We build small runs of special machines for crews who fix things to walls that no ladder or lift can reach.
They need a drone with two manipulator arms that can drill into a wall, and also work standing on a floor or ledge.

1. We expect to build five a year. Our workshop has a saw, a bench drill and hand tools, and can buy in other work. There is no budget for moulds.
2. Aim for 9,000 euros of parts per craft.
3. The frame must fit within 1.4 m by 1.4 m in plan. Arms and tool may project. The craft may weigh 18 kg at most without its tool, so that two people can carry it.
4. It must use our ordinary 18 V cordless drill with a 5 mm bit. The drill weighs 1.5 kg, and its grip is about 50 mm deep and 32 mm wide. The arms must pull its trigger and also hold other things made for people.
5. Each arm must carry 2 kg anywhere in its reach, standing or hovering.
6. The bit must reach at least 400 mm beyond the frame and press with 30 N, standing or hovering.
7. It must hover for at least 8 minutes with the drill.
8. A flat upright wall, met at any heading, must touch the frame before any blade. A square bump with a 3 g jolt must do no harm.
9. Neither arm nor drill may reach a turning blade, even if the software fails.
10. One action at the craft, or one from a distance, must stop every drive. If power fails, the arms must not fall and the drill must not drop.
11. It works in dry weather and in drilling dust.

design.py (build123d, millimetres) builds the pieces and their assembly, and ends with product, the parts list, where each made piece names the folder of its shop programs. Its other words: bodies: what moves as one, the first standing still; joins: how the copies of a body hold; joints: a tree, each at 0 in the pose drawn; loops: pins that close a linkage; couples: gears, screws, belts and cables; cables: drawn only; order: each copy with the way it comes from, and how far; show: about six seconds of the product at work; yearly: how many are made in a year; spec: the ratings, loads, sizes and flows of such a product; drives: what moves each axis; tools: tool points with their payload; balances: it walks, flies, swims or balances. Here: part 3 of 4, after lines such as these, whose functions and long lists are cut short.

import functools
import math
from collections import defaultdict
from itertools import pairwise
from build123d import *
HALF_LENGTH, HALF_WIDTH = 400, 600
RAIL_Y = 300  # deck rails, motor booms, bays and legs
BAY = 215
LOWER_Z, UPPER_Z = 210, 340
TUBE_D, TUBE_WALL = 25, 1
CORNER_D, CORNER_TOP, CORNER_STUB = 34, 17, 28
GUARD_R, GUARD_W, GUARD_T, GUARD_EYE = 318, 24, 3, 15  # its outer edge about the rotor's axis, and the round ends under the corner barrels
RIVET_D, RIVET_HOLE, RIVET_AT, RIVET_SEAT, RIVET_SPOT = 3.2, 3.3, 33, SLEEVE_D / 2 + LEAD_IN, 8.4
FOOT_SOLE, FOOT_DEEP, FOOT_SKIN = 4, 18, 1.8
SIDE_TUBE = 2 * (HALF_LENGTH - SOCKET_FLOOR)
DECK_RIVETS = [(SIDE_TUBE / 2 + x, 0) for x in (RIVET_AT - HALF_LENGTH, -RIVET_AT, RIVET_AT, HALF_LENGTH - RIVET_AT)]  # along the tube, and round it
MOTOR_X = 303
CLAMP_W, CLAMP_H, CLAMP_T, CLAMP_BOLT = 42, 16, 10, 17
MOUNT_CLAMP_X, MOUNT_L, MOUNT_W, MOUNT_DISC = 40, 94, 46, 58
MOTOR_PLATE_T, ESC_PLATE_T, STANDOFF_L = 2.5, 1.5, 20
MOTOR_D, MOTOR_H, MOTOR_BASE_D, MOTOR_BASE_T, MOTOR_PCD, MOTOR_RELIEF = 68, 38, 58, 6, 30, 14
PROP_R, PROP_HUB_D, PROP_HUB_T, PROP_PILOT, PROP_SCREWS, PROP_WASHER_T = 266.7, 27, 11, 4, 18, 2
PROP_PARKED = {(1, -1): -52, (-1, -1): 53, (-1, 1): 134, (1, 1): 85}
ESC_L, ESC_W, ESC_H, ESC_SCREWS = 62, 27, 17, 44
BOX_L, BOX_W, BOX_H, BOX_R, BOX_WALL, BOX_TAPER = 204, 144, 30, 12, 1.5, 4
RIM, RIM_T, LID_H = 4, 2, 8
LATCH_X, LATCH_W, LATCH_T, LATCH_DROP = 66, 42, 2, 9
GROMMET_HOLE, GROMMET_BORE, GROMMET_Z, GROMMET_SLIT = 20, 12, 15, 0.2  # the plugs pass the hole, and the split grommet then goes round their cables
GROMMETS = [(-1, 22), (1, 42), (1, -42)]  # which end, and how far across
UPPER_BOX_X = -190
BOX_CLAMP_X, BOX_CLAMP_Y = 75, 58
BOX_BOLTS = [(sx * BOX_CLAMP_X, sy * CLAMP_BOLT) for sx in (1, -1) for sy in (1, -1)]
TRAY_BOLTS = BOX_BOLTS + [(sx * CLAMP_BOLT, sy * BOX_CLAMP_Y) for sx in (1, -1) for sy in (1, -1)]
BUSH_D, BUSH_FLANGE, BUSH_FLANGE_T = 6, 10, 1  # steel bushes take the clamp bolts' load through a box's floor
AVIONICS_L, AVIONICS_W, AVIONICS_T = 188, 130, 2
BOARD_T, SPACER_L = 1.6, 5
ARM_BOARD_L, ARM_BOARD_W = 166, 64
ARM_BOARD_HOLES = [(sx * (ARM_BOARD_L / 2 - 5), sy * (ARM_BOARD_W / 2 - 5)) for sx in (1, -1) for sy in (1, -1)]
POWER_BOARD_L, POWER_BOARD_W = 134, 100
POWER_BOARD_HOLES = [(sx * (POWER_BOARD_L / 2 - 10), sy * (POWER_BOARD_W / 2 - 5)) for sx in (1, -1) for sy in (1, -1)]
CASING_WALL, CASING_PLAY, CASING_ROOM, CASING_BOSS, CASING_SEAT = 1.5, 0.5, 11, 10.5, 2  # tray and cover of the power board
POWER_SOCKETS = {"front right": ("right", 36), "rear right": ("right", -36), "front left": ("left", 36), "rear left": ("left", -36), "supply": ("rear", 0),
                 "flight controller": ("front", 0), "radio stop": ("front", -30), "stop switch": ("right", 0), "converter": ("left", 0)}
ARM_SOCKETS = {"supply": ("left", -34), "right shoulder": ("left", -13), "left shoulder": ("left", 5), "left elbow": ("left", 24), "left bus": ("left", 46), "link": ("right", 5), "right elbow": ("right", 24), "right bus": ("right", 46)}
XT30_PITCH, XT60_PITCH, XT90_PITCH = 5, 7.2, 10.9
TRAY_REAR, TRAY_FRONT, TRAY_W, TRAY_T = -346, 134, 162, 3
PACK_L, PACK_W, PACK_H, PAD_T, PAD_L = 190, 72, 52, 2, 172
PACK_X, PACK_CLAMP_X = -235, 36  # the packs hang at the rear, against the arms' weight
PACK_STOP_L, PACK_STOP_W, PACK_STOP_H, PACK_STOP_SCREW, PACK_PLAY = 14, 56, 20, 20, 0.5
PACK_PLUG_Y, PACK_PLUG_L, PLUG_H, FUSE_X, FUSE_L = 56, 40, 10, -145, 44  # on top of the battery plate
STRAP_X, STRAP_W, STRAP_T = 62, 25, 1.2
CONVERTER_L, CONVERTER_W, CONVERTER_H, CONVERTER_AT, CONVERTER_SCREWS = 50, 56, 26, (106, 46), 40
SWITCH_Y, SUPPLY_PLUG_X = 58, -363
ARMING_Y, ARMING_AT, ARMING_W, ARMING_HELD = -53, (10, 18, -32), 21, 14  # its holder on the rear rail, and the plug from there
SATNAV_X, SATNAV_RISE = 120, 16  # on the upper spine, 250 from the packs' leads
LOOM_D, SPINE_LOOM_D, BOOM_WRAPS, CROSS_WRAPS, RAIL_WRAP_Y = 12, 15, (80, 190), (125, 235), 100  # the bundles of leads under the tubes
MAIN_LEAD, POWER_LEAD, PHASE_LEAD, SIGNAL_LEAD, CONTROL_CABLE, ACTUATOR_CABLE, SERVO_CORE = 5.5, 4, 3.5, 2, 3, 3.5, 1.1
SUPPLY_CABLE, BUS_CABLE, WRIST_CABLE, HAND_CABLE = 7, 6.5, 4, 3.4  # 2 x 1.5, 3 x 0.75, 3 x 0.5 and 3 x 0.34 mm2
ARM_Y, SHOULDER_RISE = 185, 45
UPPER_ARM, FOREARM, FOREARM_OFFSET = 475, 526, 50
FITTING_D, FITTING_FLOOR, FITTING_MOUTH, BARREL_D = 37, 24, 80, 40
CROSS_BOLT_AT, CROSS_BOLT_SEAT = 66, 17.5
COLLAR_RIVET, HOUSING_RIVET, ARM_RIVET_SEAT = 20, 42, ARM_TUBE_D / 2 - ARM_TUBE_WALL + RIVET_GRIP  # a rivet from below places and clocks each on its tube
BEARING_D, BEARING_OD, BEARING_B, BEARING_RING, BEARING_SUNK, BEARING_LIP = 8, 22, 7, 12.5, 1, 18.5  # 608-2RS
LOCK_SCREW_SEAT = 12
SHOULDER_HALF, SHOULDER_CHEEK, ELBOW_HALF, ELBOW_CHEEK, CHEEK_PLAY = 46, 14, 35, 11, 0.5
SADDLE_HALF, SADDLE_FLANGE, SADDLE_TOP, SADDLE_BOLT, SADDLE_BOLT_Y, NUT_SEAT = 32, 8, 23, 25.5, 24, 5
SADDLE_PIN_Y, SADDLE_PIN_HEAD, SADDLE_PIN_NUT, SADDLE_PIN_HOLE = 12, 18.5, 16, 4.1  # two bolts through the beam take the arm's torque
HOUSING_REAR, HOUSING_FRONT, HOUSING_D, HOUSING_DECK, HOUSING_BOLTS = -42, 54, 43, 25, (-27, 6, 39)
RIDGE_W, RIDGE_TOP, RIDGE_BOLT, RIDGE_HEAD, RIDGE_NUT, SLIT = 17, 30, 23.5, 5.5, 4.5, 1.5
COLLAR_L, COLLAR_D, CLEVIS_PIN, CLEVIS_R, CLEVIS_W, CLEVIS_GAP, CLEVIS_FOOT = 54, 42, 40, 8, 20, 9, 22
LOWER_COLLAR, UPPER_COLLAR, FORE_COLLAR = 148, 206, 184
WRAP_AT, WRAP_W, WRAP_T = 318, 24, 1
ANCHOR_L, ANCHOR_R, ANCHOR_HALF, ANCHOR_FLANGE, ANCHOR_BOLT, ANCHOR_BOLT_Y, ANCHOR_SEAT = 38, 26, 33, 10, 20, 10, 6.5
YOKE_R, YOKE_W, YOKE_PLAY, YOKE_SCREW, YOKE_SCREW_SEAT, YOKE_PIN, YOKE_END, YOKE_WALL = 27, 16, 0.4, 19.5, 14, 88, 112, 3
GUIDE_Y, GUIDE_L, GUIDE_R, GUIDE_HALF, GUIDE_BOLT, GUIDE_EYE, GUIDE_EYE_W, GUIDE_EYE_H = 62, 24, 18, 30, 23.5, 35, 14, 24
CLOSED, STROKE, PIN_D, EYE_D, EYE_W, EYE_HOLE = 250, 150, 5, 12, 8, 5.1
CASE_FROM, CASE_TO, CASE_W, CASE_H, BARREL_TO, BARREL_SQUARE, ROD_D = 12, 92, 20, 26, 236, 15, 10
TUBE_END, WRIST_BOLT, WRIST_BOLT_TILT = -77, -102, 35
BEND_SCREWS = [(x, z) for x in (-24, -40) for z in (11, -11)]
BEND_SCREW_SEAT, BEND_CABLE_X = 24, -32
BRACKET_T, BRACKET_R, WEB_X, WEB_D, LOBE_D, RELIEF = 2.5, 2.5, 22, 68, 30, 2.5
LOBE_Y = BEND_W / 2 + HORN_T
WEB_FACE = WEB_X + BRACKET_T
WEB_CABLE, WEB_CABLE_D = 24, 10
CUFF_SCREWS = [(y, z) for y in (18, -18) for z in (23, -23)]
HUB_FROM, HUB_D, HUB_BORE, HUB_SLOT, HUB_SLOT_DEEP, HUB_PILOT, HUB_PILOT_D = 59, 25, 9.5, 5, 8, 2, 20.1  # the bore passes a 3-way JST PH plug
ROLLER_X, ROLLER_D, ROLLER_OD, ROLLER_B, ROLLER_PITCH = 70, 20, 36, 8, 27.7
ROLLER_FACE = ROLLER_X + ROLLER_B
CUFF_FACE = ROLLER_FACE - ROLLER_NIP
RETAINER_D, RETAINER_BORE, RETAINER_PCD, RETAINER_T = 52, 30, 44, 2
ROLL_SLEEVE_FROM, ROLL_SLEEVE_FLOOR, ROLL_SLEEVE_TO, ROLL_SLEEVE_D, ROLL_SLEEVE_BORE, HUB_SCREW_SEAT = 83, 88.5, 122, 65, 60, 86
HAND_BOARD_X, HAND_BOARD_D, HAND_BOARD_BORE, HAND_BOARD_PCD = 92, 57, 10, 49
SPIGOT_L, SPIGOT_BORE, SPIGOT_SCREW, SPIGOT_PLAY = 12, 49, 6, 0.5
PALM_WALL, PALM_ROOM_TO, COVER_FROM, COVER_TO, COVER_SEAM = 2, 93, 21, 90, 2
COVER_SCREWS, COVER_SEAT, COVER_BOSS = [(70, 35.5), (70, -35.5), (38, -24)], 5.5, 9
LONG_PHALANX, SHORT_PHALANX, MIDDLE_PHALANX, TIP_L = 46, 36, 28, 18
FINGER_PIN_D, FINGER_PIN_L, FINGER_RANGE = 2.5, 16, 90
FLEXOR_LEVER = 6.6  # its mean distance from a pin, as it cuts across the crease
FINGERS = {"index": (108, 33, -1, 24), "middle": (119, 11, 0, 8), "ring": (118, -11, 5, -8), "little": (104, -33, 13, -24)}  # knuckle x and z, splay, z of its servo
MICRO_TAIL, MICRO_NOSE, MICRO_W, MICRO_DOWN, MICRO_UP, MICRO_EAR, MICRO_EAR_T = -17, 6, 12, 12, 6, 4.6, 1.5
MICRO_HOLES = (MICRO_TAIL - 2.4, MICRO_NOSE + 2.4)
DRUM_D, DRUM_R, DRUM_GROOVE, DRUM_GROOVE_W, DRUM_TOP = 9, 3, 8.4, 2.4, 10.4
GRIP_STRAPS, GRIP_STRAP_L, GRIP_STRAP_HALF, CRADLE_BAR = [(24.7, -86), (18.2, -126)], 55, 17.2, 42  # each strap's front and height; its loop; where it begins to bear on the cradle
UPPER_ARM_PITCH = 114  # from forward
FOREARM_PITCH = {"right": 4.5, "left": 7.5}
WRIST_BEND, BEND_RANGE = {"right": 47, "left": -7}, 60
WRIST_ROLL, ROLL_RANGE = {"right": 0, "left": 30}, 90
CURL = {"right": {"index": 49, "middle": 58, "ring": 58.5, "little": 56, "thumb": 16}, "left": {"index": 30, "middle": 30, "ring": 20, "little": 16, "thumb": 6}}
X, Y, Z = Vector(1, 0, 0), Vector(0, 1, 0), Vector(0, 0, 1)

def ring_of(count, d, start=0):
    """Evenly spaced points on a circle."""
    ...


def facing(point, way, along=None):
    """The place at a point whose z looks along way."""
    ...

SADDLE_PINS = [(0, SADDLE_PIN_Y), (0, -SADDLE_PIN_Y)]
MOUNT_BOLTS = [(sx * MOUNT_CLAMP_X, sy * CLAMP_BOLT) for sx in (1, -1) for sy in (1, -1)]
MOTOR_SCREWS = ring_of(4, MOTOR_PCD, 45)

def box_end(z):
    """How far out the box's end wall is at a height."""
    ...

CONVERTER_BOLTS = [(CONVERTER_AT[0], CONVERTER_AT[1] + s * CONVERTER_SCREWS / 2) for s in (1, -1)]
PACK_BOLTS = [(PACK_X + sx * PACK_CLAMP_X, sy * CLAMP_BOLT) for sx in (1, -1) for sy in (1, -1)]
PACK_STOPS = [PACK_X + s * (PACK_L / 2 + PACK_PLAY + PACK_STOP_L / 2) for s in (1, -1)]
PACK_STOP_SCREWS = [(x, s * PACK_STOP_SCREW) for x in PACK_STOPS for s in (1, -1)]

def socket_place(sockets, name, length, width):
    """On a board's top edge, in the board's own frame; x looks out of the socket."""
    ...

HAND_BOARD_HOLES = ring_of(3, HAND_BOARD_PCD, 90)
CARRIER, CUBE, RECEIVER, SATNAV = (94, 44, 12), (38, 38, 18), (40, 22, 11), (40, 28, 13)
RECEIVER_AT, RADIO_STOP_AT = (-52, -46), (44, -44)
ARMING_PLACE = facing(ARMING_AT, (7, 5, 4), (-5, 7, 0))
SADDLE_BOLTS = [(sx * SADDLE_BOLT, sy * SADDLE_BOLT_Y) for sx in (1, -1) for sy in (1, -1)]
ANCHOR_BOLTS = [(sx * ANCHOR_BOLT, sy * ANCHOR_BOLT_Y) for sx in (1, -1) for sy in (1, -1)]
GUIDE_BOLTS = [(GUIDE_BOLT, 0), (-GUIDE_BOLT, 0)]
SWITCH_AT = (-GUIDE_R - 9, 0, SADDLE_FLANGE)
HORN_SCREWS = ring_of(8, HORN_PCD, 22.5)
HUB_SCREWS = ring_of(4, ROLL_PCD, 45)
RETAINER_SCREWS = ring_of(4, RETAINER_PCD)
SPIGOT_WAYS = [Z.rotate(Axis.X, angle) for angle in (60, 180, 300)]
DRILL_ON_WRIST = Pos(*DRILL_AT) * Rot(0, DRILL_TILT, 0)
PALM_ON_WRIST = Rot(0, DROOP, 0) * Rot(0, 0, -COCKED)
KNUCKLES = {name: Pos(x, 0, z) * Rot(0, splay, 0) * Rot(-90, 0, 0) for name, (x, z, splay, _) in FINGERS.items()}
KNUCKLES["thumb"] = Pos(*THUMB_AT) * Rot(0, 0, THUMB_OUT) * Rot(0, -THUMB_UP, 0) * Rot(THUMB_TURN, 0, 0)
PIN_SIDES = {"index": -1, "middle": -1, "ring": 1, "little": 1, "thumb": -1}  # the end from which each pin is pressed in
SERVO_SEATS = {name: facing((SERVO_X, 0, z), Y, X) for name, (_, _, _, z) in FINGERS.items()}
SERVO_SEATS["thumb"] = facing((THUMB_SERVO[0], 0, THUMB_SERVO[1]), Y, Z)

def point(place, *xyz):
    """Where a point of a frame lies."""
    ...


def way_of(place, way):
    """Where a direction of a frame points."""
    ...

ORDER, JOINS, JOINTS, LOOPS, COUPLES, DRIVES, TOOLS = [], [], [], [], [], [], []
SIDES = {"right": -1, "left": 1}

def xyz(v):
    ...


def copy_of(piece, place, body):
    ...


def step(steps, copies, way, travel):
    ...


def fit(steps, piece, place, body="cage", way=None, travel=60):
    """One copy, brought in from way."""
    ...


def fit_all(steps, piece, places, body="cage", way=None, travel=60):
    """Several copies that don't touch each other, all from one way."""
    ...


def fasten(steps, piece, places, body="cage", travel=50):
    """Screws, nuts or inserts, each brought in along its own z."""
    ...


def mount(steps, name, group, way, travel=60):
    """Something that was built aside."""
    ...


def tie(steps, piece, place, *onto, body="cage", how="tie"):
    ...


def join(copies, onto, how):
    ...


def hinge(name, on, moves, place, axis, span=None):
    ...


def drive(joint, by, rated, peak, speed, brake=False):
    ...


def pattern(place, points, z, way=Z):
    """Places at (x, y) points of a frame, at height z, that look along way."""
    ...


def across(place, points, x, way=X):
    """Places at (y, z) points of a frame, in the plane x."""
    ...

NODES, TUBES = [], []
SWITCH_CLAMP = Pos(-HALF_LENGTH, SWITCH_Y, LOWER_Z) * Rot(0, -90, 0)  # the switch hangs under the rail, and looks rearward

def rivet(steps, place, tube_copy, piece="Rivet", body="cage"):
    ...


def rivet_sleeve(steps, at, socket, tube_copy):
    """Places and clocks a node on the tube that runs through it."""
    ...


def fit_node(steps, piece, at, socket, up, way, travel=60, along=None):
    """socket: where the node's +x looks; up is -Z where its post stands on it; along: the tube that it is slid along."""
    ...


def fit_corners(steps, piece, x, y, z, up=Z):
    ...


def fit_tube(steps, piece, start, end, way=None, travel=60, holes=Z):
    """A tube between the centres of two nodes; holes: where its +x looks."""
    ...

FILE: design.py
def end_frame(x):
    """Both long rails of the front or the rear, with their nodes, the posts between them and two legs."""
    inward, frame, top = X * -math.copysign(1, x), [], []
    rails = {}
    for steps, z, up, piece in ((frame, LOWER_Z, -Z, "Leg node"), (top, UPPER_Z, Z, "Deck cross" if x > 0 else "Deck tee")):
        rails[z] = fit_tube(steps, "Anchor rail" if x < 0 and z == UPPER_Z else "Long tube", (x, -HALF_WIDTH, z), (x, HALF_WIDTH, z), holes=inward)
        fit_node(steps, "Post node", (x, 0, z), inward, up, Y, HALF_WIDTH + 60, rails[z])
        if x < 0 and z == LOWER_Z:
            join([fit(steps, "Switch holder", SWITCH_CLAMP, way=Y, travel=HALF_WIDTH)], rails[z], "clamp")
            fasten(steps, "Lock nut M4", [SWITCH_CLAMP * facing((GUIDE_BOLT, 0, -NUT_SEAT), -Z, X)], travel=25)
            fasten(steps, "Socket screw M4x20", pattern(SWITCH_CLAMP, [(GUIDE_BOLT, 0)], SADDLE_FLANGE))
        for s in (1, -1):
            fit_node(steps, piece, (x, s * RAIL_Y, z), inward, Z, Y * s, HALF_WIDTH - RAIL_Y + 60, rails[z])
        fit_corners(steps, "Corner node" if x > 0 else "Bay node", x, HALF_WIDTH, z, up)
    rails["post"] = fit_tube(frame, "Post", (x, 0, LOWER_Z), (x, 0, UPPER_Z), Z)
    if x < 0:
        for s in (1, -1):  # these hold the anchor rail down, clear of the blades
            fit_tube(frame, "Post", (x, s * HALF_WIDTH, LOWER_Z), (x, s * HALF_WIDTH, UPPER_Z), Z)
    mount(frame, f"{'front' if x > 0 else 'rear'} upper rail", top, Z)
    for s in (1, -1):
        leg = fit_tube(frame, "Leg", (x, s * RAIL_Y, LOWER_Z), (x, s * RAIL_Y, FOOT_SOLE), -Z)
        join([fit(frame, "Foot", Pos(x, s * RAIL_Y, 0), way=-Z, travel=30)], leg, "press")
    return frame, rails


BOOMS, SPINES, DECK_TUBES, DECK_POSTS = {}, {}, {}, {}
SPINE_RIVET_SIDES = {LOWER_Z: -Z, UPPER_Z: Z}

MIDDLE_RAIL = fit_tube(ORDER, "Long tube", (0, -HALF_WIDTH, LOWER_Z), (0, HALF_WIDTH, LOWER_Z), holes=X)
fit_node(ORDER, "Cross node", (0, 0, LOWER_Z), X, Z, Y, HALF_WIDTH + 60, MIDDLE_RAIL)
deck_beam = []
ARM_BEAM = fit_tube(deck_beam, "Arm beam", (0, -RAIL_Y, UPPER_Z), (0, RAIL_Y, UPPER_Z))
fit_node(deck_beam, "Cross node", (0, 0, UPPER_Z), X, Z, Y, RAIL_Y + 60, ARM_BEAM)
for s in (1, -1):
    join([fit(deck_beam, "Beam plug", facing((0, s * ARM_Y, UPPER_Z), Y, X), way=Y * s, travel=RAIL_Y - ARM_Y + 30)], ARM_BEAM, "glue")
    fit_node(ORDER, "Leg node", (0, s * RAIL_Y, LOWER_Z), X, -Z, Y * s, HALF_WIDTH - RAIL_Y + 60, MIDDLE_RAIL)
    fit_node(ORDER, "Post node", (0, s * HALF_WIDTH, LOWER_Z), Y * -s, -Z, Y * s)
    DECK_POSTS[s] = fit_tube(ORDER, "Deck post", (0, s * RAIL_Y, LOWER_Z), (0, s * RAIL_Y, UPPER_Z), Z, holes=Y * s)
    fit_tube(ORDER, "Post", (0, s * HALF_WIDTH, LOWER_Z), (0, s * HALF_WIDTH, UPPER_Z), Z)
    fit_node(ORDER, "Tee node", (0, s * HALF_WIDTH, UPPER_Z), Y * -s, Z, Z)
    fit_node(deck_beam, "Deck node", (0, s * RAIL_Y, UPPER_Z), Y * -s, Z, Y * s)
mount(ORDER, "deck beam", deck_beam, Z)
for s in (1, -1):
    for z in (LOWER_Z, UPPER_Z):
        side_tube = fit_tube(ORDER, "Side tube", (-HALF_LENGTH, s * HALF_WIDTH, z), (HALF_LENGTH, s * HALF_WIDTH, z), X, HALF_LENGTH + 60, Y * -s)
        rivet_sleeve(ORDER, (0, s * HALF_WIDTH, z), Y * -s, side_tube)
        SPINES[s, z] = fit_tube(ORDER, "Boom tube", (0, 0, z), (s * HALF_LENGTH, 0, z), X * s, holes=SPINE_RIVET_SIDES[z])
    DECK_TUBES[s] = fit_tube(ORDER, "Deck tube", (-HALF_LENGTH, s * RAIL_Y, UPPER_Z), (HALF_LENGTH, s * RAIL_Y, UPPER_Z), X, HALF_LENGTH + 60)
    for sx in (1, -1):
        BOOMS[sx, s] = fit_tube(ORDER, "Boom tube", (0, s * RAIL_Y, LOWER_Z), (sx * HALF_LENGTH, s * RAIL_Y, LOWER_Z), X * sx)
rear_frame, REAR_RAILS = end_frame(-HALF_LENGTH)
mount(ORDER, "rear frame", rear_frame, -X)
mount(ORDER, "front frame", end_frame(HALF_LENGTH)[0], X)
for sx, z in ((-1, LOWER_Z), (1, LOWER_Z), (1, UPPER_Z)):
    for s in (1, -1):
        fit_tube(ORDER, "Bay tube", (sx * HALF_LENGTH, s * RAIL_Y, z), (sx * (HALF_LENGTH + BAY), s * RAIL_Y, z), X * sx)
BAY_X = HALF_LENGTH + BAY
tail, bumper, bumper_top = [], [], []
for steps, piece, x, z, up in ((tail, "Corner node", -BAY_X, LOWER_Z, -Z), (bumper, "Bay node", BAY_X, LOWER_Z, -Z), (bumper_top, "Bay node", BAY_X, UPPER_Z, Z)):
    fit_tube(steps, "Cross tube", (x, -RAIL_Y, z), (x, RAIL_Y, z))
    fit_corners(steps, piece, x, RAIL_Y, z, up)
for s in (1, -1):
    fit_tube(bumper, "Post", (BAY_X, s * RAIL_Y, LOWER_Z), (BAY_X, s * RAIL_Y, UPPER_Z), Z)
mount(bumper, "bumper's upper rail", bumper_top, Z)
mount(ORDER, "tail", tail, -X)
mount(ORDER, "bumper", bumper, X)
for sx in (1, -1):
    for sy in (1, -1):  # each guard is bonded under the flat ends of two corner barrels
        guard = fit(ORDER, "Blade guard", facing((sx * MOTOR_X, sy * RAIL_Y, LOWER_Z - CORNER_TOP - GUARD_T / 2), Z * (sx * sy), X * sx), way=-Z, travel=30)
        guard_ends = [Vector(sx * BAY_X, sy * RAIL_Y, LOWER_Z), Vector(sx * HALF_LENGTH, sy * HALF_WIDTH, LOWER_Z)]
        join([name for name, at in NODES if min((at - end).length for end in guard_ends) < 0.01], guard, "glue")
for copy, start, end in TUBES:
    join([name for name, at in NODES if (at - start).length + (at - end).length < (end - start).length + 0.01], copy, "glue")
for s in (1, -1):
    for z, _ in DECK_RIVETS:
        rivet(ORDER, Pos(z - SIDE_TUBE / 2, s * RAIL_Y, UPPER_Z + RIVET_SEAT), DECK_TUBES[s])
    rivet(ORDER, facing((0, s * (RAIL_Y + RIVET_SEAT), UPPER_Z - RIVET_AT), Y * s), DECK_POSTS[s])
for (sx, sy), boom in BOOMS.items():
    rivet(ORDER, Pos(sx * (HALF_LENGTH - RIVET_AT), sy * RAIL_Y, LOWER_Z + RIVET_SEAT), boom)
for (sx, z), spine in SPINES.items():
    side = SPINE_RIVET_SIDES[z]
    rivet(ORDER, facing(Vector(sx * (HALF_LENGTH - RIVET_AT), 0, z) + side * RIVET_SEAT, side), spine)


def clamp_pairs(centre, along, offset, path=None):
    """Two pairs of tube clamps on a level tube, one to each side of a point of it; path: the upper halves' way out."""
    for up in (Z, -Z):
        halves = [copy_of("Tube clamp", facing(Vector(centre) + along * s * offset, along, up.cross(along)), "cage") for s in (1, -1)]
        if path and up == Z:
            ORDER.append({"put": halves, "path": path})
        else:
            step(ORDER, halves, up, 20)


# ---- rotor units

MOTOR_Z = CLAMP_H + MOTOR_PLATE_T
ESC_Z = -CLAMP_H - STANDOFF_L
ROTORS = {"front right": (1, -1), "rear right": (-1, -1), "rear left": (-1, 1), "front left": (1, 1)}

for name, (sx, sy) in ROTORS.items():
    hub, rotor, motor, controller = Pos(sx * MOTOR_X, sy * RAIL_Y, LOWER_Z), f"{name} rotor", [], []
    spun = hub * Pos(0, 0, MOTOR_Z) * Rot(0, 0, PROP_PARKED[sx, sy])
    clamp_pairs(hub.position, X, MOUNT_CLAMP_X)
    fit(motor, "Motor plate", hub * Pos(0, 0, CLAMP_H))
    base, windings, bell = step(motor, [copy_of("Motor base", hub * Pos(0, 0, MOTOR_Z), "cage"), copy_of("Motor windings", hub * Pos(0, 0, MOTOR_Z), "cage"), copy_of("Motor bell", spun, rotor)], Z, 20)
    fasten(motor, "Button screw M4x8", pattern(hub, MOTOR_SCREWS, CLAMP_H, -Z))
    mount(ORDER, f"{name} motor", motor, Z, 20)
    fasten(ORDER, "Socket screw M3x40", pattern(hub, MOUNT_BOLTS, MOTOR_Z))
    fasten(ORDER, "Standoff", pattern(hub, MOUNT_BOLTS, -CLAMP_H, -Z))
    fit(controller, "Controller plate", hub * Pos(0, 0, ESC_Z - ESC_PLATE_T))
    fit(controller, "Speed controller", hub * Pos(0, 0, ESC_Z), way=Z, travel=20)
    fasten(controller, "Button screw M3x6", pattern(hub, ring_of(2, ESC_SCREWS), ESC_Z - ESC_PLATE_T, -Z))
    mount(ORDER, f"{name} controller", controller, -Z, 30)
    fasten(ORDER, "Button screw M3x6", pattern(hub, MOUNT_BOLTS, ESC_Z - ESC_PLATE_T, -Z))
    hinge(rotor, "cage", rotor, spun, Z * -sx * sy)
    drive(rotor, [windings, bell], 1.3, 1.8, 35000)

# ---- supply and electronics

CENTRE = Pos(0, 0, LOWER_Z)
TRAY = CENTRE * Pos(0, 0, -CLAMP_H - STANDOFF_L - TRAY_T)
FLIGHT_BOX = CENTRE * Pos(0, 0, CLAMP_H)
ARM_BOX = Pos(UPPER_BOX_X, 0, UPPER_Z + CLAMP_H)
POWER_BOARD = TRAY * Pos(0, 0, TRAY_T + SPACER_L)
ARM_BOARD = ARM_BOX * Pos(0, 0, BOX_WALL + SPACER_L)
ON_BUSHES = BOX_WALL + BUSH_FLANGE_T
AVIONICS = FLIGHT_BOX * Pos(0, 0, ON_BUSHES + AVIONICS_T)
PACKS = TRAY * Pos(PACK_X, 0, 0)


def box_group(piece, place, bolts):
    """A box with its bushes and grommets."""
    steps = []
    box = fit(steps, piece, place)
    fit_all(steps, "Floor bush", pattern(place, bolts, 0), way=Z, travel=40)
    for end, y in GROMMETS:
        out = Vector(end, 0, -BOX_TAPER / 2 / BOX_H)
        join([fit(steps, "Grommet", place * facing((end * box_end(GROMMET_Z), y, GROMMET_Z), out), way=out.normalized(), travel=15)], box, "snap")
    return steps, box


def latch_box(box, lid, place):
    for piece, turn in (("Box hinge", 180), ("Box latch", 0)):
        edge = place * Rot(0, 0, turn) * Pos(0, -BOX_W / 2 - RIM, BOX_H)
        clips = fit_all(ORDER, piece, [edge * Pos(x, 0, 0) for x in (LATCH_X, -LATCH_X)], way=way_of(edge, -Y), travel=15)
        join(clips, box, "clamp")
        join(clips, lid, "clamp")


def through_the_deck(copies, lift):
    """Down through the front right opening of the upper tier, across between the tiers, and down by lift."""
    ORDER.append({"put": copies, "path": [[0, 0, lift], [HALF_LENGTH / 2, -RAIL_Y / 2, 0], [0, 0, 200]]})


clamp_pairs((PACK_X, 0, LOWER_Z), X, PACK_CLAMP_X, [[0, 0, 20], [0, -RAIL_Y / 2, 0], [0, 0, 200]])
fasten(ORDER, "Socket screw M3x40", pattern(CENTRE, PACK_BOLTS, CLAMP_H))
fasten(ORDER, "Standoff", pattern(CENTRE, PACK_BOLTS, -CLAMP_H, -Z))
clamp_pairs(CENTRE.position, X, BOX_CLAMP_X)
clamp_pairs(CENTRE.position, Y, BOX_CLAMP_Y)
steps, flight_box = box_group("Flight box", FLIGHT_BOX, TRAY_BOLTS)
avionics_plate = fit(steps, "Avionics plate", FLIGHT_BOX * Pos(0, 0, ON_BUSHES), way=Z, travel=40)
for piece, at in (("Radio receiver", RECEIVER_AT), ("Radio stop receiver", RADIO_STOP_AT)):
    join([fit(steps, piece, AVIONICS * Pos(*at), way=Z, travel=35)], avionics_plate, "glue")
carrier, _ = step(steps, [copy_of("Flight controller carrier", AVIONICS, "cage"), copy_of("Flight controller", AVIONICS * Pos(0, 0, CARRIER[2]), "cage")], Z, 35)
join([carrier], avionics_plate, "glue")
ORDER.append({"group": "flight box", "steps": steps})
through_the_deck(["@flight box"], 10)
through_the_deck([copy_of("Socket screw M3x45", place, "cage") for place in pattern(AVIONICS, TRAY_BOLTS, 0)], 74)
fasten(ORDER, "Standoff", pattern(CENTRE, TRAY_BOLTS, -CLAMP_H, -Z))
lid = copy_of("Box lid", FLIGHT_BOX * Pos(0, 0, BOX_H), "cage")
through_the_deck([lid], 10)
latch_box(flight_box, lid, FLIGHT_BOX)

clamp_pairs((UPPER_BOX_X, 0, UPPER_Z), X, BOX_CLAMP_X)
steps, arm_box = box_group("Arm box", ARM_BOX, BOX_BOLTS)
mount(ORDER, "arm box", steps, Z)
fasten(ORDER, "Socket screw M3x40", pattern(ARM_BOX, BOX_BOLTS, ON_BUSHES), travel=70)
fasten(ORDER, "Lock nut M3", pattern(ARM_BOX, BOX_BOLTS, -2 * CLAMP_H, -Z), travel=15)
fasten(ORDER, "Spacer", pattern(ARM_BOX, ARM_BOARD_HOLES, BOX_WALL))
fit(ORDER, "Arm board", ARM_BOARD, way=Z, travel=40)
fasten(ORDER, "Socket screw M3x16", pattern(ARM_BOARD, ARM_BOARD_HOLES, BOARD_T))
fasten(ORDER, "Lock nut M3", pattern(ARM_BOX, ARM_BOARD_HOLES, 0, -Z), travel=15)
latch_box(arm_box, fit(ORDER, "Box lid", ARM_BOX * Pos(0, 0, BOX_H), way=Z, travel=15), ARM_BOX)

steps = []
battery_plate = fit(steps, "Battery plate", TRAY)
for x in PACK_STOPS:
    stop, screws = [], [(x, s * PACK_STOP_SCREW) for s in (1, -1)]
    pack_stop = fit(stop, "Pack stop", TRAY * Pos(x, 0, 0))
    join(fasten(stop, "Long insert M3", pattern(TRAY, screws, 0), travel=15), pack_stop, "press")
    mount(steps, f"{'front' if x > PACK_X else 'rear'} pack stop", stop, -Z, 20)
fasten(steps, "Button screw M3x8", pattern(TRAY, PACK_STOP_SCREWS, TRAY_T))
fasten(steps, "Countersunk screw M3x16", pattern(TRAY, POWER_BOARD_HOLES, 0, -Z))
fit(steps, "Board tray", TRAY * Pos(0, 0, TRAY_T), way=Z, travel=20)
fit(steps, "Power board", POWER_BOARD, way=Z, travel=20)
fit(steps, "Board cover", POWER_BOARD * Pos(0, 0, BOARD_T + CASING_ROOM + CASING_WALL), way=Z, travel=20)
fasten(steps, "Lock nut M3", [POWER_BOARD * facing((x, y, BOARD_T + CASING_SEAT), Z, X) for x, y in POWER_BOARD_HOLES])
CONVERTER = TRAY * Pos(*CONVERTER_AT, TRAY_T)
fit(steps, "Converter", CONVERTER, way=Z, travel=20)
fasten(steps, "Countersunk screw M3x8", pattern(TRAY, CONVERTER_BOLTS, 0, -Z))
PACK_PLUGS = {s: PACKS * Pos(0, s * PACK_PLUG_Y, TRAY_T + PLUG_H / 2) for s in (1, -1)}
MAIN_FUSE = TRAY * Pos(FUSE_X, 0, TRAY_T + PLUG_H / 2)
join([*fit_all(steps, "Pack plug", PACK_PLUGS.values(), way=Z), fit(steps, "Main fuse", MAIN_FUSE, way=Z)], battery_plate, "glue")  # the plugs by their craft's halves
mount(ORDER, "battery plate", steps, -Z)
fasten(ORDER, "Countersunk screw M3x8", pattern(TRAY, TRAY_BOLTS + PACK_BOLTS, 0, -Z))
join([fit(ORDER, "Battery pad", PACKS * Pos(0, 0, -PAD_T), way=-Z)], battery_plate, "glue")
packs = [fit(ORDER, "Battery pack", PACKS * Pos(0, s * PACK_W / 2, -PAD_T), way=-Z) for s in (1, -1)]
for x in (STRAP_X, -STRAP_X):
    tie(ORDER, "Battery strap", PACKS * Pos(x, 0, 0), *packs)

SATNAV_PLACE = Pos(SATNAV_X, 0, UPPER_Z + SATNAV_RISE)
receiver_mount = fit(ORDER, "Receiver mount", Pos(SATNAV_X, 0, UPPER_Z), way=Z, travel=30)
join([SPINES[1, UPPER_Z], fit(ORDER, "Satellite receiver", SATNAV_PLACE, way=Z, travel=30)], receiver_mount, "glue")

def saddle(top, cap, place, bolts, head_seat, nut_seat):
    """Two printed halves, bolted together round a tube along y."""
    halves = [fit(ORDER, top, place, way=Z, travel=30), fit(ORDER, cap, place * Rot(180, 0, 0), way=-Z, travel=30)]
    fasten(ORDER, "Lock nut M4", [place * facing((x, y, -nut_seat), -Z, X) for x, y in bolts], travel=25)
    fasten(ORDER, "Socket screw M4x20", pattern(place, bolts, head_seat))
    return halves


for s in (1, -1):
    saddle("Cable guide", "Guide cap", Pos(0, s * GUIDE_Y, UPPER_Z), GUIDE_BOLTS, SADDLE_FLANGE, NUT_SEAT)
SWITCH = SWITCH_CLAMP * Pos(*SWITCH_AT) * Rot(0, 0, 90)
fit(ORDER, "Stop switch", SWITCH, way=X, travel=25)
fit(ORDER, "Switch nut", SWITCH, way=-X, travel=25)
PLUG_HOLDER = Pos(-HALF_LENGTH, ARMING_Y, LOWER_Z)
ARMING = PLUG_HOLDER * ARMING_PLACE
plug_holder = fit(ORDER, "Plug holder", PLUG_HOLDER, way=-Z, travel=30)
join([REAR_RAILS[LOWER_Z], fit(ORDER, "Arming plug", ARMING, way=way_of(ARMING, -Z), travel=30)], plug_holder, "glue")
SUPPLY_PLUG = Pos(SUPPLY_PLUG_X, 0, UPPER_Z + RIVET_SEAT + 5.5)
fit(ORDER, "Supply plug", SUPPLY_PLUG, way=Z, travel=30)
# Each actuator's cable parts at a plug, whose x looks toward the actuator
ACTUATOR_PLUGS = {("shoulder", s): Pos(SUPPLY_PLUG_X - 5, s * 30, UPPER_Z + 20) * Rot(0, 0, s * 145) * Rot(0, 15, 0) for s in (1, -1)} | {("elbow", s): Pos(0, s * 35, UPPER_Z + 68) for s in (1, -1)}
fit_all(ORDER, "Actuator plug", ACTUATOR_PLUGS.values(), way=Z, travel=30)
for (sx, sy), boom in BOOMS.items():
    for x in BOOM_WRAPS:
        tie(ORDER, "Loom wrap", facing((sx * x, sy * RAIL_Y, LOWER_Z), X, -Z), boom, how="clamp")
for y in (s * y for s in (1, -1) for y in CROSS_WRAPS):
    tie(ORDER, "Loom wrap", facing((0, y, LOWER_Z), Y, -Z), MIDDLE_RAIL, how="clamp")
tie(ORDER, "Loom wrap", facing((-HALF_LENGTH, 0, (LOWER_Z + UPPER_Z) / 2), Z, -X), REAR_RAILS["post"], how="clamp")
tie(ORDER, "Spine wrap", facing((PACK_X, 0, LOWER_Z), X, -Z), SPINES[-1, LOWER_Z], how="clamp")
for s in (1, -1):
    tie(ORDER, "Rail wrap", facing((-HALF_LENGTH, s * RAIL_WRAP_Y, UPPER_Z), Y, X), REAR_RAILS[UPPER_Z], how="clamp")

# ---- arms

UPPER_ARMS, FOREARMS, CUFFS, SLEEVES, SLEEVE_COPIES, HANDS, CYLINDERS, FINGER_BONES = {}, {}, {}, {}, {}, {}, {}, {}
BONES = {name: (("Short phalanx", SHORT_PHALANX) if name == "little" else ("Long phalanx", LONG_PHALANX), ("Middle phalanx", MIDDLE_PHALANX), ("Fingertip", TIP_L)) for name in FINGERS}
BONES["thumb"] = (("Long phalanx", LONG_PHALANX), ("Fingertip", TIP_L))
DRUM_GEAR = {name: len(bones) * FLEXOR_LEVER / DRUM_R for name, bones in BONES.items()}  # degrees of the drum for one of each joint


def along_tube(place, x):
    """For a piece built along z that lies along x of a link."""
    return place * facing((x, 0, 0), X, -Z)


def aimed(a, b):
    """The place at a whose x looks at b, in an arm's plane."""
    return facing(a, (b - a).cross(Y), b - a)


def ridge_bolts(steps, place, xs, body):
    fasten(steps, "Lock nut M4", [place * facing((x, RIDGE_NUT, RIDGE_BOLT), Y, X) for x in xs], body, 25)
    fasten(steps, "Socket screw M4x16", [place * facing((x, -RIDGE_HEAD, RIDGE_BOLT), -Y) for x in xs], body, 35)


def cross_bolt(steps, place, body):
    fasten(steps, "Socket screw M3x40", [place * facing(Y * -CROSS_BOLT_SEAT, -Y)], body)
    fasten(steps, "Lock nut M3", [place * facing(Y * CROSS_BOLT_SEAT, Y)], body, 20)


def clevis_pin(steps, place, body):
    fasten(steps, "Clevis screw", [place * facing(Y * -CLEVIS_W / 2, -Y)], body, 35)
    fasten(steps, "Lock nut M4", [place * facing(Y * CLEVIS_W / 2, Y)], body, 20)


def hold_on_tube(steps, copy, place, tube_copy, rivet_at, bolts, body):
    """A slit piece is riveted in its place, and its screws close it on wet epoxy, which then takes the thrust."""
    JOINS.extend([copy, tube_copy, how] for how in ("glue", "clamp"))
    rivet(steps, place * facing((rivet_at, 0, -ARM_RIVET_SEAT), -Z), tube_copy, body=body)
    ridge_bolts(steps, place, bolts, body)


def fit_collar(steps, place, tube_copy, body, way, travel):
    hold_on_tube(steps, fit(steps, "Collar", place, body, way, travel), place, tube_copy, COLLAR_RIVET, [0], body)


def pivot(steps, piece, place, half, cheeks, inside, outside):
    """An axle through a fitting of body inside, on two bearings in the cheeks of body outside."""
    axle_copy = fit(steps, piece, place * facing((0, 0, 0), Y, Z), inside, Y * math.copysign(1, place.position.Y), 2 * half + 10)
    fasten(steps, "Socket screw M3x16", [place * Pos(0, 0, LOCK_SCREW_SEAT)], inside, 30)
    for s in (1, -1):
        seat = place * facing(Y * s * (half - BEARING_SUNK - BEARING_B), Y * s)
        outer, inner = step(steps, [copy_of("Pivot bearing outer ring", seat, outside), copy_of("Pivot bearing inner ring", seat, inside)], way_of(seat, Z), 20)
        join([outer], cheeks, "press")
        join([inner], axle_copy, "press")
        fasten(steps, "Button screw M5x10", [seat * Pos(0, 0, BEARING_B)], inside, 20)


def triangle(name, steps, tail, lead, pin, axis_at, base, link, way):
    """An actuator that swings about tail, its own rear pin lead further on, and turns link about axis_at by its rod's pin."""
    place, a, b = aimed(tail, pin), (tail - axis_at.position).length, (pin - axis_at.position).length
    out, cylinder, ram = (pin - tail).length - lead - CLOSED, f"{name} cylinder", f"{name} rod"
    case, _, rod_copy = step(steps, [copy_of("Actuator case", place * Pos(lead, 0, 0), cylinder), copy_of("Actuator barrel", place * Pos(lead, 0, 0), cylinder), copy_of("Actuator rod", place * Pos(lead + out, 0, 0), ram)], way_of(place, X), 40)
    turn = [math.degrees(math.acos((a * a + b * b - (lead + CLOSED + travel) ** 2) / (2 * a * b))) for travel in (0, out, STROKE)]
    swing = [way * math.degrees(math.acos((a * a + (lead + CLOSED + travel) ** 2 - b * b) / (2 * a * (lead + CLOSED + travel)))) for travel in [out, *range(0, STROKE + 1, 5)]]
    hinge(name, base, link, axis_at, Y * way, (turn[0] - turn[1], turn[2] - turn[1]))
    hinge(cylinder, base, cylinder, place, -Y, (math.floor(min(swing) - swing[0]), math.ceil(max(swing) - swing[0])))
    JOINTS.append({"name": f"{name} stroke", "type": "slide", "on": cylinder, "moves": ram, "at": xyz(point(place, lead + BARREL_TO, 0, 0)), "axis": xyz(way_of(place, X)), "range": [round(-out, 2), round(STROKE - out, 2)]})
    LOOPS.append({"between": [ram, link], "at": xyz(pin), "axis": xyz(Y)})
    drive(f"{name} stroke", [case, rod_copy], 400, 600, 15)
    CYLINDERS[name] = place * Pos(lead, 0, 0)
    return place


def mirrored(place):
    """The left hand's frame for one of the right hand's."""
    at, x, z = (Vector(v.X, -v.Y, v.Z) for v in (place.position, way_of(place, X), way_of(place, Z)))
    return facing(at, z, x)


def build_hand(side, wrist):
    """Back, servos, palm and fingers; wrist is the sleeve's mouth. The cords are knotted inside and led out before the palm goes on, and drawn taut at the fingertips."""
    body, steps = f"{side} hand", []
    handed = mirrored if side == "left" else (lambda place: place)
    palm = HANDS[side] = wrist * handed(PALM_ON_WRIST)
    back = fit(steps, f"{side.title()} hand back", palm, body)
    join(fasten(steps, "Insert M3", [wrist * facing(X * -SPIGOT_SCREW + way * (ROLL_SLEEVE_BORE / 2 - 0.3), way) for way in SPIGOT_WAYS], body, 15), back, "press")
    cover_screws = lambda y: [palm * handed(facing((x, y, z), Y, X)) for x, z in COVER_SCREWS]
    join(fasten(steps, "Insert M3", cover_screws(COVER_SEAM), body, 25), back, "press")
    drums = {}
    for name, seat in SERVO_SEATS.items():
        seat = palm * handed(seat)
        drums[name] = step(steps, [copy_of("Finger servo case", seat, body), copy_of("Finger servo drum", seat, f"{side} {name} drum")], way_of(seat, Z), 35)
        fasten(steps, "Tapping screw 2.2x6.5", pattern(seat, [(x, 0) for x in MICRO_HOLES], MICRO_EAR_T), body, 30)
    inner_side = way_of(palm * handed(facing((0, 0, 0), Y, X)), Z)
    cover = fit(steps, f"{side.title()} palm", palm, body, inner_side, 30)
    fasten(steps, "Socket screw M3x8", cover_screws(COVER_SEAT), body, 60)
    for name in ("middle", "ring", "index", "little", "thumb"):
        curl, gear, servo = CURL[side][name], DRUM_GEAR[name], f"{side} {name}"
        knuckle, on, holder = palm * handed(KNUCKLES[name]), body, cover if name == "thumb" else back
        pin_side = PIN_SIDES[name] * -SIDES[side]
        hinge(servo, body, f"{servo} drum", palm * handed(SERVO_SEATS[name]), Z * -SIDES[side], (-gear * curl, gear * (FINGER_RANGE - curl)))
        drive(servo, drums[name], 0.2, 0.6, 360)
        FINGER_BONES[side, name] = []
        for number, (piece, length) in enumerate(BONES[name], 1):
            bone, link = knuckle * Rot(0, -curl, 0), f"{servo} phalanx {number}"
            copy = fit(steps, piece, bone, link, way_of(bone, X), 14)
            join([fit(steps, "Finger pin", knuckle * facing(Y * -FINGER_PIN_L / 2, Y), on, way_of(knuckle, Y * pin_side), FINGER_PIN_L + 4)], holder, "press")
            hinge(f"{servo} joint {number}", on, link, knuckle, -Y, (-curl, FINGER_RANGE - curl))
            COUPLES.append({"follows": f"{servo} joint {number}", "drive": servo, "ratio": 1 / gear, "cable": True})  # like elastic cords make a free finger's joints turn nearly alike; on a grip they share the tendon's travel as it lets them
            FINGER_BONES[side, name].append((link, bone, length))
            knuckle, on, holder = bone * Pos(length, 0, 0), link, copy
    TOOLS.append({"on": cover, "at": xyz(point(palm * handed(Pos(90, 30, 0)), 0, 0, 0)), "payload_kg": 2})
    return steps


def build_cuff(side, bent, rolled):
    """Bracket, roll servo and bearing, with the hand on them."""
    body, hand, steps, bracket = f"{side} cuff", f"{side} hand", [], []
    cuff = fit(steps, "Cuff", bent, body)
    join(fasten(steps, "Long insert M3", across(bent, CUFF_SCREWS, WEB_FACE, -X), body, 25) + fasten(steps, "Insert M3", across(bent, RETAINER_SCREWS, CUFF_FACE), body, 25), cuff, "press")
    _, inner = step(steps, [copy_of("Roll bearing outer ring", bent * facing(X * ROLLER_X, X), body), copy_of("Roll bearing inner ring", rolled * facing(X * ROLLER_X, X), hand)], way_of(bent, X), 25)
    fit(steps, "Bearing retainer", bent * facing(X * ROLLER_FACE, X, Y), body, way_of(bent, X), 20)
    fasten(steps, "Button screw M3x6", across(bent, RETAINER_SCREWS, ROLLER_FACE + RETAINER_T), body, 20)
    join([fit(steps, "Roll hub", rolled * facing(X * HUB_FROM, X, Z), hand, way_of(bent, -X), 80)], inner, "press")
    servo = step(steps, [copy_of("Roll servo case", bent, body), copy_of("Roll servo horn", rolled, hand)], way_of(bent, -X), 60)
    web = fit(bracket, "Wrist bracket", bent, body)
    join([fit(bracket, "Wrist grommet", bent * facing((WEB_FACE, 0, WEB_CABLE), X), body, way_of(bent, X), 12)], web, "snap")
    mount(steps, f"{side} wrist bracket", bracket, way_of(bent, -X))
    fasten(steps, "Button screw M3x8", across(bent, CUFF_SCREWS, WEB_X, -X), body, 25)
    SLEEVE_COPIES[side] = fit(steps, "Wrist sleeve", rolled, hand, way_of(bent, X), 20)
    fasten(steps, "Socket screw M2.5x30", across(rolled, HUB_SCREWS, HUB_SCREW_SEAT), hand, 75)
    fit(steps, "Hand board", rolled * facing(X * HAND_BOARD_X, X, Y), hand, way_of(bent, X), 40)
    fasten(steps, "Tapping screw 2.2x6.5", across(rolled, HAND_BOARD_HOLES, HAND_BOARD_X + BOARD_T), hand, 40)
    mouth = rolled * Pos(ROLL_SLEEVE_TO, 0, 0)
    mount(steps, f"{side} hand", build_hand(side, mouth), way_of(bent, X), 25)
    fasten(steps, "Countersunk screw M3x6", [mouth * facing(X * -SPIGOT_SCREW + way * (ROLL_SLEEVE_D / 2 - 0.05), way) for way in SPIGOT_WAYS], hand, 15)
    hinge(f"{side} wrist roll", body, hand, rolled, X, (-ROLL_RANGE - WRIST_ROLL[side], ROLL_RANGE - WRIST_ROLL[side]))
    drive(f"{side} wrist roll", servo, 1.6, 4.9, 60)
    return steps


def build_arm(side):
    y, upper, fore, cuff = SIDES[side] * ARM_Y, f"{side} upper arm", f"{side} forearm", f"{side} cuff"
    shoulder = UPPER_ARMS[side] = Pos(0, y, UPPER_Z + SHOULDER_RISE) * Rot(0, -UPPER_ARM_PITCH, 0)
    root, knee = shoulder * Rot(180, 0, 0), shoulder * Pos(UPPER_ARM, 0, 0) * Rot(0, 0, 180)
    elbow = shoulder * Pos(UPPER_ARM, 0, 0) * Rot(0, UPPER_ARM_PITCH - FOREARM_PITCH[side], 0)
    forearm = FOREARMS[side] = elbow * Pos(0, 0, FOREARM_OFFSET)
    wrist = forearm * Pos(FOREARM, 0, 0)
    bent = CUFFS[side] = wrist * Rot(0, -WRIST_BEND[side], 0)
    rolled = SLEEVES[side] = bent * Rot(WRIST_ROLL[side], 0, 0)
    lower_collar, upper_collar, fore_collar = root * Pos(LOWER_COLLAR, 0, 0), shoulder * Pos(UPPER_COLLAR, 0, 0), forearm * Pos(FORE_COLLAR, 0, 0)
    lower_pin, upper_pin, fore_pin = (collar * Pos(0, 0, -CLEVIS_PIN) for collar in (lower_collar, upper_collar, fore_collar))
    up_the_arm, forward = way_of(shoulder, X), way_of(forearm, X)

    base, cap = saddle("Shoulder base", "Shoulder cap", Pos(0, y, UPPER_Z), SADDLE_BOLTS, SADDLE_FLANGE, NUT_SEAT)
    join([base, cap], ARM_BEAM, "glue")
    fasten(ORDER, "Lock nut M4", [Pos(0, y, UPPER_Z) * facing((*at, -SADDLE_PIN_NUT), -Z, X) for at in SADDLE_PINS], travel=25)
    fasten(ORDER, "Socket screw M4x40", pattern(Pos(0, y, UPPER_Z), SADDLE_PINS, SADDLE_PIN_HEAD))
    anchor, yoke, cylinder = Vector(-HALF_LENGTH, y, UPPER_Z), [], f"{side} shoulder cylinder"
    for s in (1, -1):
        saddle("Anchor clamp", "Anchor clamp", Pos(anchor + Y * s * (YOKE_W + ANCHOR_L + YOKE_PLAY) / 2), ANCHOR_BOLTS, ANCHOR_SEAT, ANCHOR_SEAT)
    swung = aimed(anchor, lower_pin.position)
    yoke_copy = fit(yoke, "Anchor yoke", swung, cylinder)
    join(fasten(yoke, "Insert M4", across(swung, [(0, YOKE_SCREW), (0, -YOKE_SCREW)], 0, -X), cylinder, 15), yoke_copy, "press")
    triangle(f"{side} shoulder", yoke, anchor, YOKE_PIN, lower_pin.position, shoulder, "cage", upper, 1)
    clevis_pin(yoke, swung * Pos(YOKE_PIN, 0, 0), cylinder)
    mount(ORDER, f"{side} yoke", yoke, way_of(swung, X), 30)
    fit(ORDER, "Yoke cap", swung, cylinder, way_of(swung, -X), 30)
    fasten(ORDER, "Socket screw M4x20", across(swung, [(0, YOKE_SCREW), (0, -YOKE_SCREW)], -YOKE_SCREW_SEAT, -X), cylinder, 35)

    steps = []
    tube_copy = fit(steps, "Upper arm tube", along_tube(shoulder, FITTING_FLOOR), upper)
    fit_collar(steps, upper_collar, tube_copy, upper, -up_the_arm, UPPER_COLLAR + 20)
    fit_collar(steps, lower_collar, tube_copy, upper, -up_the_arm, LOWER_COLLAR + 20)
    for piece, end in (("Arm root", root), ("Elbow fitting", knee)):
        plug = fit(steps, "Tube plug", along_tube(end, CROSS_BOLT_AT), upper, way_of(end, -X), CROSS_BOLT_AT)
        join([plug, fit(steps, piece, end, upper, way_of(end, -X), FITTING_MOUTH)], tube_copy, "glue")
        cross_bolt(steps, end * Pos(CROSS_BOLT_AT, 0, 0), upper)
    tie(steps, "Arm wrap", shoulder * facing(X * WRAP_AT, X, Y * -SIDES[side]), tube_copy, body=upper, how="clamp")
    mount(ORDER, upper, steps, way_of(swung, X))
    pivot(ORDER, "Shoulder axle", root, SHOULDER_HALF, base, upper, "cage")
    clevis_pin(ORDER, lower_pin, upper)
    standing = triangle(f"{side} elbow", ORDER, upper_pin.position, 0, fore_pin.position, elbow, upper, fore, -1)
    clevis_pin(ORDER, upper_pin, upper)

    steps, tilted = [], forearm * Rot(WRIST_BOLT_TILT, 0, 0)
    tube_copy = fit(steps, "Forearm tube", along_tube(tilted, HOUSING_REAR), fore)
    fit_collar(steps, fore_collar, tube_copy, fore, -forward, FORE_COLLAR - HOUSING_REAR + 40)
    plugs = [fit(steps, "Tube plug", along_tube(tilted, x), fore, forward * s, 70) for x, s in ((HOUSING_BOLTS[1], -1), (FOREARM + WRIST_BOLT, 1))]
    housing = fit(steps, "Elbow housing", elbow, fore, -forward, HOUSING_FRONT - HOUSING_REAR + 10)
    hold_on_tube(steps, housing, forearm, tube_copy, HOUSING_RIVET, HOUSING_BOLTS, fore)
    join([fit(steps, "Tube grommet", forearm * facing(X * HOUSING_REAR, -X), fore, -forward, 15)], tube_copy, "press")
    join([*plugs, fit(steps, "Wrist socket", wrist, fore, forward, 70)], tube_copy, "glue")
    cross_bolt(steps, tilted * Pos(FOREARM + WRIST_BOLT, 0, 0), fore)
    servo = step(steps, [copy_of("Bend servo case", wrist, fore), copy_of("Bend servo horn", bent, cuff)], forward, 40)
    fasten(steps, "Socket screw M2.5x6", [wrist * facing((x, s * BEND_SCREW_SEAT, z), Y * s) for s in (1, -1) for x, z in BEND_SCREWS], fore, 20)
    mount(ORDER, fore, steps, way_of(standing, X))
    pivot(ORDER, "Elbow axle", knee, ELBOW_HALF, housing, upper, fore)
    clevis_pin(ORDER, fore_pin, fore)

    mount(ORDER, cuff, build_cuff(side, bent, rolled), way_of(bent, X), 45)
    fasten(ORDER, "Button screw M2.5x5", [bent * facing((x, s * (LOBE_Y + BRACKET_T), z), Y * s) for s in (1, -1) for x, z in HORN_SCREWS], cuff, 20)
    hinge(f"{side} wrist bend", fore, cuff, bent, -Y, (-BEND_RANGE - WRIST_BEND[side], BEND_RANGE - WRIST_BEND[side]))
    drive(f"{side} wrist bend", servo, 6, 14, 60, brake=True)


for side in SIDES:
    build_arm(side)

# ---- propellers go on after the arms

for name, (sx, sy) in ROTORS.items():
    rotor, seat = f"{name} rotor", Pos(sx * MOTOR_X, sy * RAIL_Y, LOWER_Z + MOTOR_Z + MOTOR_H) * Rot(0, 0, PROP_PARKED[sx, sy])
    fit(ORDER, "Clockwise propeller" if sx == sy else "Anticlockwise propeller", seat, rotor, Z, 15)
    fit(ORDER, "Propeller washer", seat * Pos(0, 0, PROP_HUB_T), rotor, Z, 15)
    fasten(ORDER, "Socket screw M3x18", pattern(seat, ring_of(2, PROP_SCREWS), PROP_HUB_T + PROP_WASHER_T), rotor, 25)

# The right hand opens, the drill is laid in its cradle from the front and strapped there, and the fingers close on grip and trigger
DRILL = SLEEVES["right"] * DRILL_ON_WRIST
step(ORDER, [copy_of(f"Drill {part}", DRILL, "right hand") for part in ("housing", "end cap", "chuck", "bit", "battery")], way_of(DRILL, X), 120)
for x, z in GRIP_STRAPS:
    tie(ORDER, "Grip strap", DRILL * Pos(x, 0, z), "Right palm-1", body="right hand")
tie(ORDER, "Cuff band", SLEEVES["right"], SLEEVE_COPIES["right"], body="right hand")

# ---------------------------------------------------------------- cables
#
# Rails
#   44.4 V, 66 A in hover and 130 A for seconds: two 6S packs, put in series through the 125 A slow fuse. Their 10 AWG leads reach the power board's
#     XT90 socket, the minus through the arming plug. A shunt and a divider there give the flight controller current and voltage: it holds the
#     rotors to 120 A in all, warns at 43 V and lands at 42 V. That and the fuse protect the packs; a cut-off of their own would drop the craft.
#   5 V, 2 A: the power board's own step-down, behind a 2 A fuse; flight controller and all three receivers. The stop leaves it on.
#   24 V, 15 A: the converter, which limits itself to that, behind a 12 A fuse. At their peaks four actuators take 1.5 A each, and each wrist 4.3 A
#     behind a 5 A fuse (bend 1.4, roll 1.2, hand 1.7): 14.6 A. The power board ramps up the converter's input, which may have 470 uF at most.
#   7.4 V, 5 A: each hand board's step-down from the 24 V bus, behind a 2 A fuse; five finger servos.
# Stop
#   The stop switch and the contact of the radio stop, which has its own transmitter, lie in series in the gate supply of five transistors on the
#     power board: one for each speed controller, one for the converter. Either cuts every drive without software, and the flight controller is told.
#     The radio stop is the one to use while the rotors turn. The actuators' screws lock, the bend servos' brakes close, and the drill stays strapped in.
# Drives and sensors
#   Rotor motors, 30 A each at full thrust: three phase leads from their speed controllers, which have two power leads and a PWM lead from the flight controller.
#   Actuators: a DRV8871 bridge and a potentiometer input on the arm board, by one five-core cable each; their end switches are inside.
#   Wrist servos, with their encoders and the bend's brake: the arm board's half-duplex bus, chained through bend servo, roll servo and hollow hub to the hand board.
#   Finger servos: PWM from the hand board, by a three-core lead each.

CABLES = []


def on(body, place, *points):
    """Points of a frame, which move with a body."""
    return [(body, point(place, *p)) for p in points]


def fixed(*points):
    return [("cage", Vector(p)) for p in points]


def cable(d, corners, finish="black rubber", bend=4):
    """Straight runs between (body, corner), rounded to a radius of bend diameters where there is room."""
    runs = [b - a for (_, a), (_, b) in pairwise(corners)]
    room = [run.length * (0.95 if k in (0, len(runs) - 1) else 0.49) for k, run in enumerate(runs)]
    through = [(*corners[0], runs[0])]
    for k, (body, at) in enumerate(corners[1:-1]):
        lead = min(bend * d * math.tan(math.radians(runs[k].get_angle(runs[k + 1])) / 2), room[k], room[k + 1])
        before, after = runs[k].normalized(), runs[k + 1].normalized()
        through += [(body, at - before * lead, before), (body, at + after * lead, after)] if lead > 0.4 * d else [(body, at, before + after)]
    through.append((*corners[-1], runs[-1]))
    CABLES.append({"d": d, "finish": finish, "through": [[body, xyz(at), xyz(way.normalized())] for body, at, way in through]})


def power_socket(name, out, pin=0, pitch=XT60_PITCH):
    """From a socket on the power board, or from one of its two pins, straight out."""
    return on("cage", POWER_BOARD * socket_place(POWER_SOCKETS, name, POWER_BOARD_L, POWER_BOARD_W), (-13 if pin else -7, pin * pitch / 2, 4), (out, pin * pitch / 2, 4))


def arm_socket(name, out):
    return on("cage", ARM_BOARD * socket_place(ARM_SOCKETS, name, ARM_BOARD_L, ARM_BOARD_W), (-7, 0, 3.5), (out, 0, 4.5))


def grommet(box, end, y, dy, dz, inside=14, outside=16):
    """Straight out through a grommet, off its centre by dy and dz."""
    return on("cage", box, *((end * (box_end(GROMMET_Z) + x), y + dy, GROMMET_Z + dz) for x in (-inside, outside)))


LOOM_Z = LOWER_Z - TUBE_D / 2 - WRAP_T - LOOM_D / 2 - 1
for name, (sx, sy) in ROTORS.items():
    hub = Pos(sx * MOTOR_X, sy * RAIL_Y, LOWER_Z)

    def along_the_tubes(aside, rise):
        """Wrapped under the middle rail and the boom."""
        return fixed((sx * aside, sy * (CROSS_WRAPS[0] - 22), LOOM_Z + rise), (sx * aside, sy * (RAIL_Y + 2 - aside), LOOM_Z + rise), (sx * (BOOM_WRAPS[1] + 20), sy * (RAIL_Y + 2 - aside), LOOM_Z + rise)) + on(
            "cage", hub, (-sx * (ESC_L / 2 + 20), 3 * rise, ESC_Z + 9), (-sx * ESC_L / 2, 3 * rise, ESC_Z + 9))

    for pin in (1, -1):
        cable(POWER_LEAD, power_socket(name, 22, pin) + along_the_tubes(2.1, pin * 2.1))
    cable(SIGNAL_LEAD, on("cage", AVIONICS, (CARRIER[0] / 2, sy * (10 + 4 * sx), 8), (68, sy * (10 + 4 * sx), 8)) + grommet(FLIGHT_BOX, 1, sy * 42, sx * 2, 2, outside=20)
          + fixed((112, sy * (66 + 2 * sx), 210), (30, sy * (86 + 2 * sx), 193)) + along_the_tubes(4.9, 0))
    for x in (-5, 0, 5):
        cable(PHASE_LEAD, on("cage", hub, (x, -sy * ESC_W / 2, ESC_Z + 7), (x, -sy * 44, ESC_Z + 7), (x, -sy * 44, MOTOR_Z + 3), (x, -sy * (MOTOR_BASE_D / 2 - 2), MOTOR_Z + 3)))

LOOM_FROM, LOOM_TO, SPINE_Z = PACK_X + 57, PACK_X - 65, LOWER_Z - TUBE_D / 2 - WRAP_T - SPINE_LOOM_D / 2  # along the rear spine
RED, PIN, OVER_TRAY = "#b3202a rubber", XT90_PITCH / 2, TRAY.position.Z + TRAY_T + 4.5


def pack_pin(s, pole, *points):
    """(x, z) in line with one pin of a pack's plug, from its middle."""
    return on("cage", PACK_PLUGS[s], *((x, pole * PIN, z) for x, z in points))


def supply_pin(pole, out):
    return on("cage", POWER_BOARD * socket_place(POWER_SOCKETS, "supply", POWER_BOARD_L, POWER_BOARD_W), (out, -pole * PIN, 5), (-21, -pole * PIN, 5))


def arming_pin(s):
    return on("cage", ARMING, (s * PIN, 0, 22), (s * PIN, 0, 0))


def plug_end(place, s, out):
    """Straight to the end of an in-line plug at its x = 12 s."""
    return on("cage", place, (s * (12 + out), 0, 0), (s * 12, 0, 0))


plug_face, to_the_fuse = PACK_PLUG_L / 2, FUSE_X - PACK_X
for s in (1, -1):
    for pole, finish in ((1, RED), (-1, "black rubber")):
        cable(MAIN_LEAD, pack_pin(s, pole, (-PACK_L / 2, -38), (-PACK_L / 2 - 28, -38), (-PACK_L / 2 - 28, 0), (-plug_face, 0)), finish, 3.2)
    cable(MAIN_LEAD, pack_pin(s, -s, (plug_face, 0), (to_the_fuse, 0)) + on("cage", MAIN_FUSE, (0, s * FUSE_L / 2, 0)))
cable(MAIN_LEAD, pack_pin(1, 1, (plug_face, 0), (to_the_fuse + 30, 0)) + supply_pin(1, 48), RED)
cable(MAIN_LEAD, pack_pin(-1, -1, (plug_face, 0), (75, 0)) + fixed((PACK_X + 75, -26, SPINE_Z - 1.5), (LOOM_TO - 30, -26, SPINE_Z - 1.5)) + arming_pin(-1))
cable(MAIN_LEAD, arming_pin(1)[::-1] + fixed((LOOM_TO - 30, -3.8, SPINE_Z - 1.5), (FUSE_X + 15, -3.8, SPINE_Z - 1.5)) + supply_pin(-1, 30))
for name, x, dy, inside in (("flight controller", 142, 2.2, [(68, 0, 8), (CARRIER[0] / 2, 0, 8)]), ("radio stop", 138, -2.2, [(RADIO_STOP_AT[0] + RECEIVER[0] / 2, RADIO_STOP_AT[1], 8)])):
    cable(CONTROL_CABLE, power_socket(name, x - POWER_BOARD_L / 2 - 12) + fixed((x, dy - 42, 205), (x, dy - 42, FLIGHT_BOX.position.Z + GROMMET_Z - 2)) + grommet(FLIGHT_BOX, 1, -42, dy, -2)[::-1] + on("cage", AVIONICS, *inside))
cable(SIGNAL_LEAD, on("cage", AVIONICS, (RECEIVER_AT[0] + 12, -CARRIER[1] / 2, 6), (RECEIVER_AT[0] + 12, RECEIVER_AT[1] + RECEIVER[1] / 2, 6)))
cable(CONTROL_CABLE, on("cage", AVIONICS, (30, CARRIER[1] / 2, 7), (30, 42, 7)) + grommet(FLIGHT_BOX, 1, 42, 0, -2, outside=28) + on("cage", SATNAV_PLACE, (0, 32, 6), (0, SATNAV[1] / 2, 6)))
cable(CONTROL_CABLE, power_socket("stop switch", 26) + fixed((-24, -76, OVER_TRAY), (-115, -76, OVER_TRAY), (-135, -60, SPINE_Z + 3), (LOOM_FROM, -1.5, SPINE_Z + 3.2), (LOOM_TO, -1.5, SPINE_Z + 3.2), (LOOM_TO - 25, 25, SPINE_Z + 8))
      + on("cage", SWITCH, (0, 0, -34), (0, 0, -18)))
for pin in (1, -1):
    aside = pin * XT30_PITCH / 2
    cable(POWER_LEAD, power_socket("converter", 18 + aside, pin, XT30_PITCH) + on("cage", CONVERTER, (-CONVERTER_L / 2 - 25, 21 + aside, 8), (-CONVERTER_L / 2, 12 + aside, 8)))
behind_the_post = -HALF_LENGTH - TUBE_D / 2 - WRAP_T - LOOM_D / 2 - 0.3

cable(SUPPLY_CABLE, on("cage", CONVERTER, (-CONVERTER_L / 2, 23, 6), (-CONVERTER_L / 2 - 30, 31, 4)) + fixed((-105, 77, OVER_TRAY), (-135, 58, SPINE_Z - 1), (LOOM_FROM, 3.2, SPINE_Z - 1), (LOOM_TO, 3.2, SPINE_Z - 1), (behind_the_post, 0, SPINE_Z - 2))
      + on("cage", SUPPLY_PLUG, (behind_the_post - SUPPLY_PLUG_X, 0, 3), (-12, 0, 0)), bend=3.2)
cable(SUPPLY_CABLE, arm_socket("supply", 24) + on("cage", ARM_BOX, (-66, 50, GROMMET_Z)) + grommet(ARM_BOX, -1, 22, 0, -2.3) + plug_end(SUPPLY_PLUG, 1, 14))
cable(CONTROL_CABLE, arm_socket("link", 31) + on("cage", ARM_BOX, (62, -63, GROMMET_Z)) + grommet(ARM_BOX, 1, -42, -3, -2.4, outside=34) + fixed((-55, -40, 300), (-135, 22, 300)) + grommet(FLIGHT_BOX, -1, 22, 0, 0, outside=34)[::-1]
      + on("cage", AVIONICS, (-66, 4, 9), (-CARRIER[0] / 2, 4, 7)))
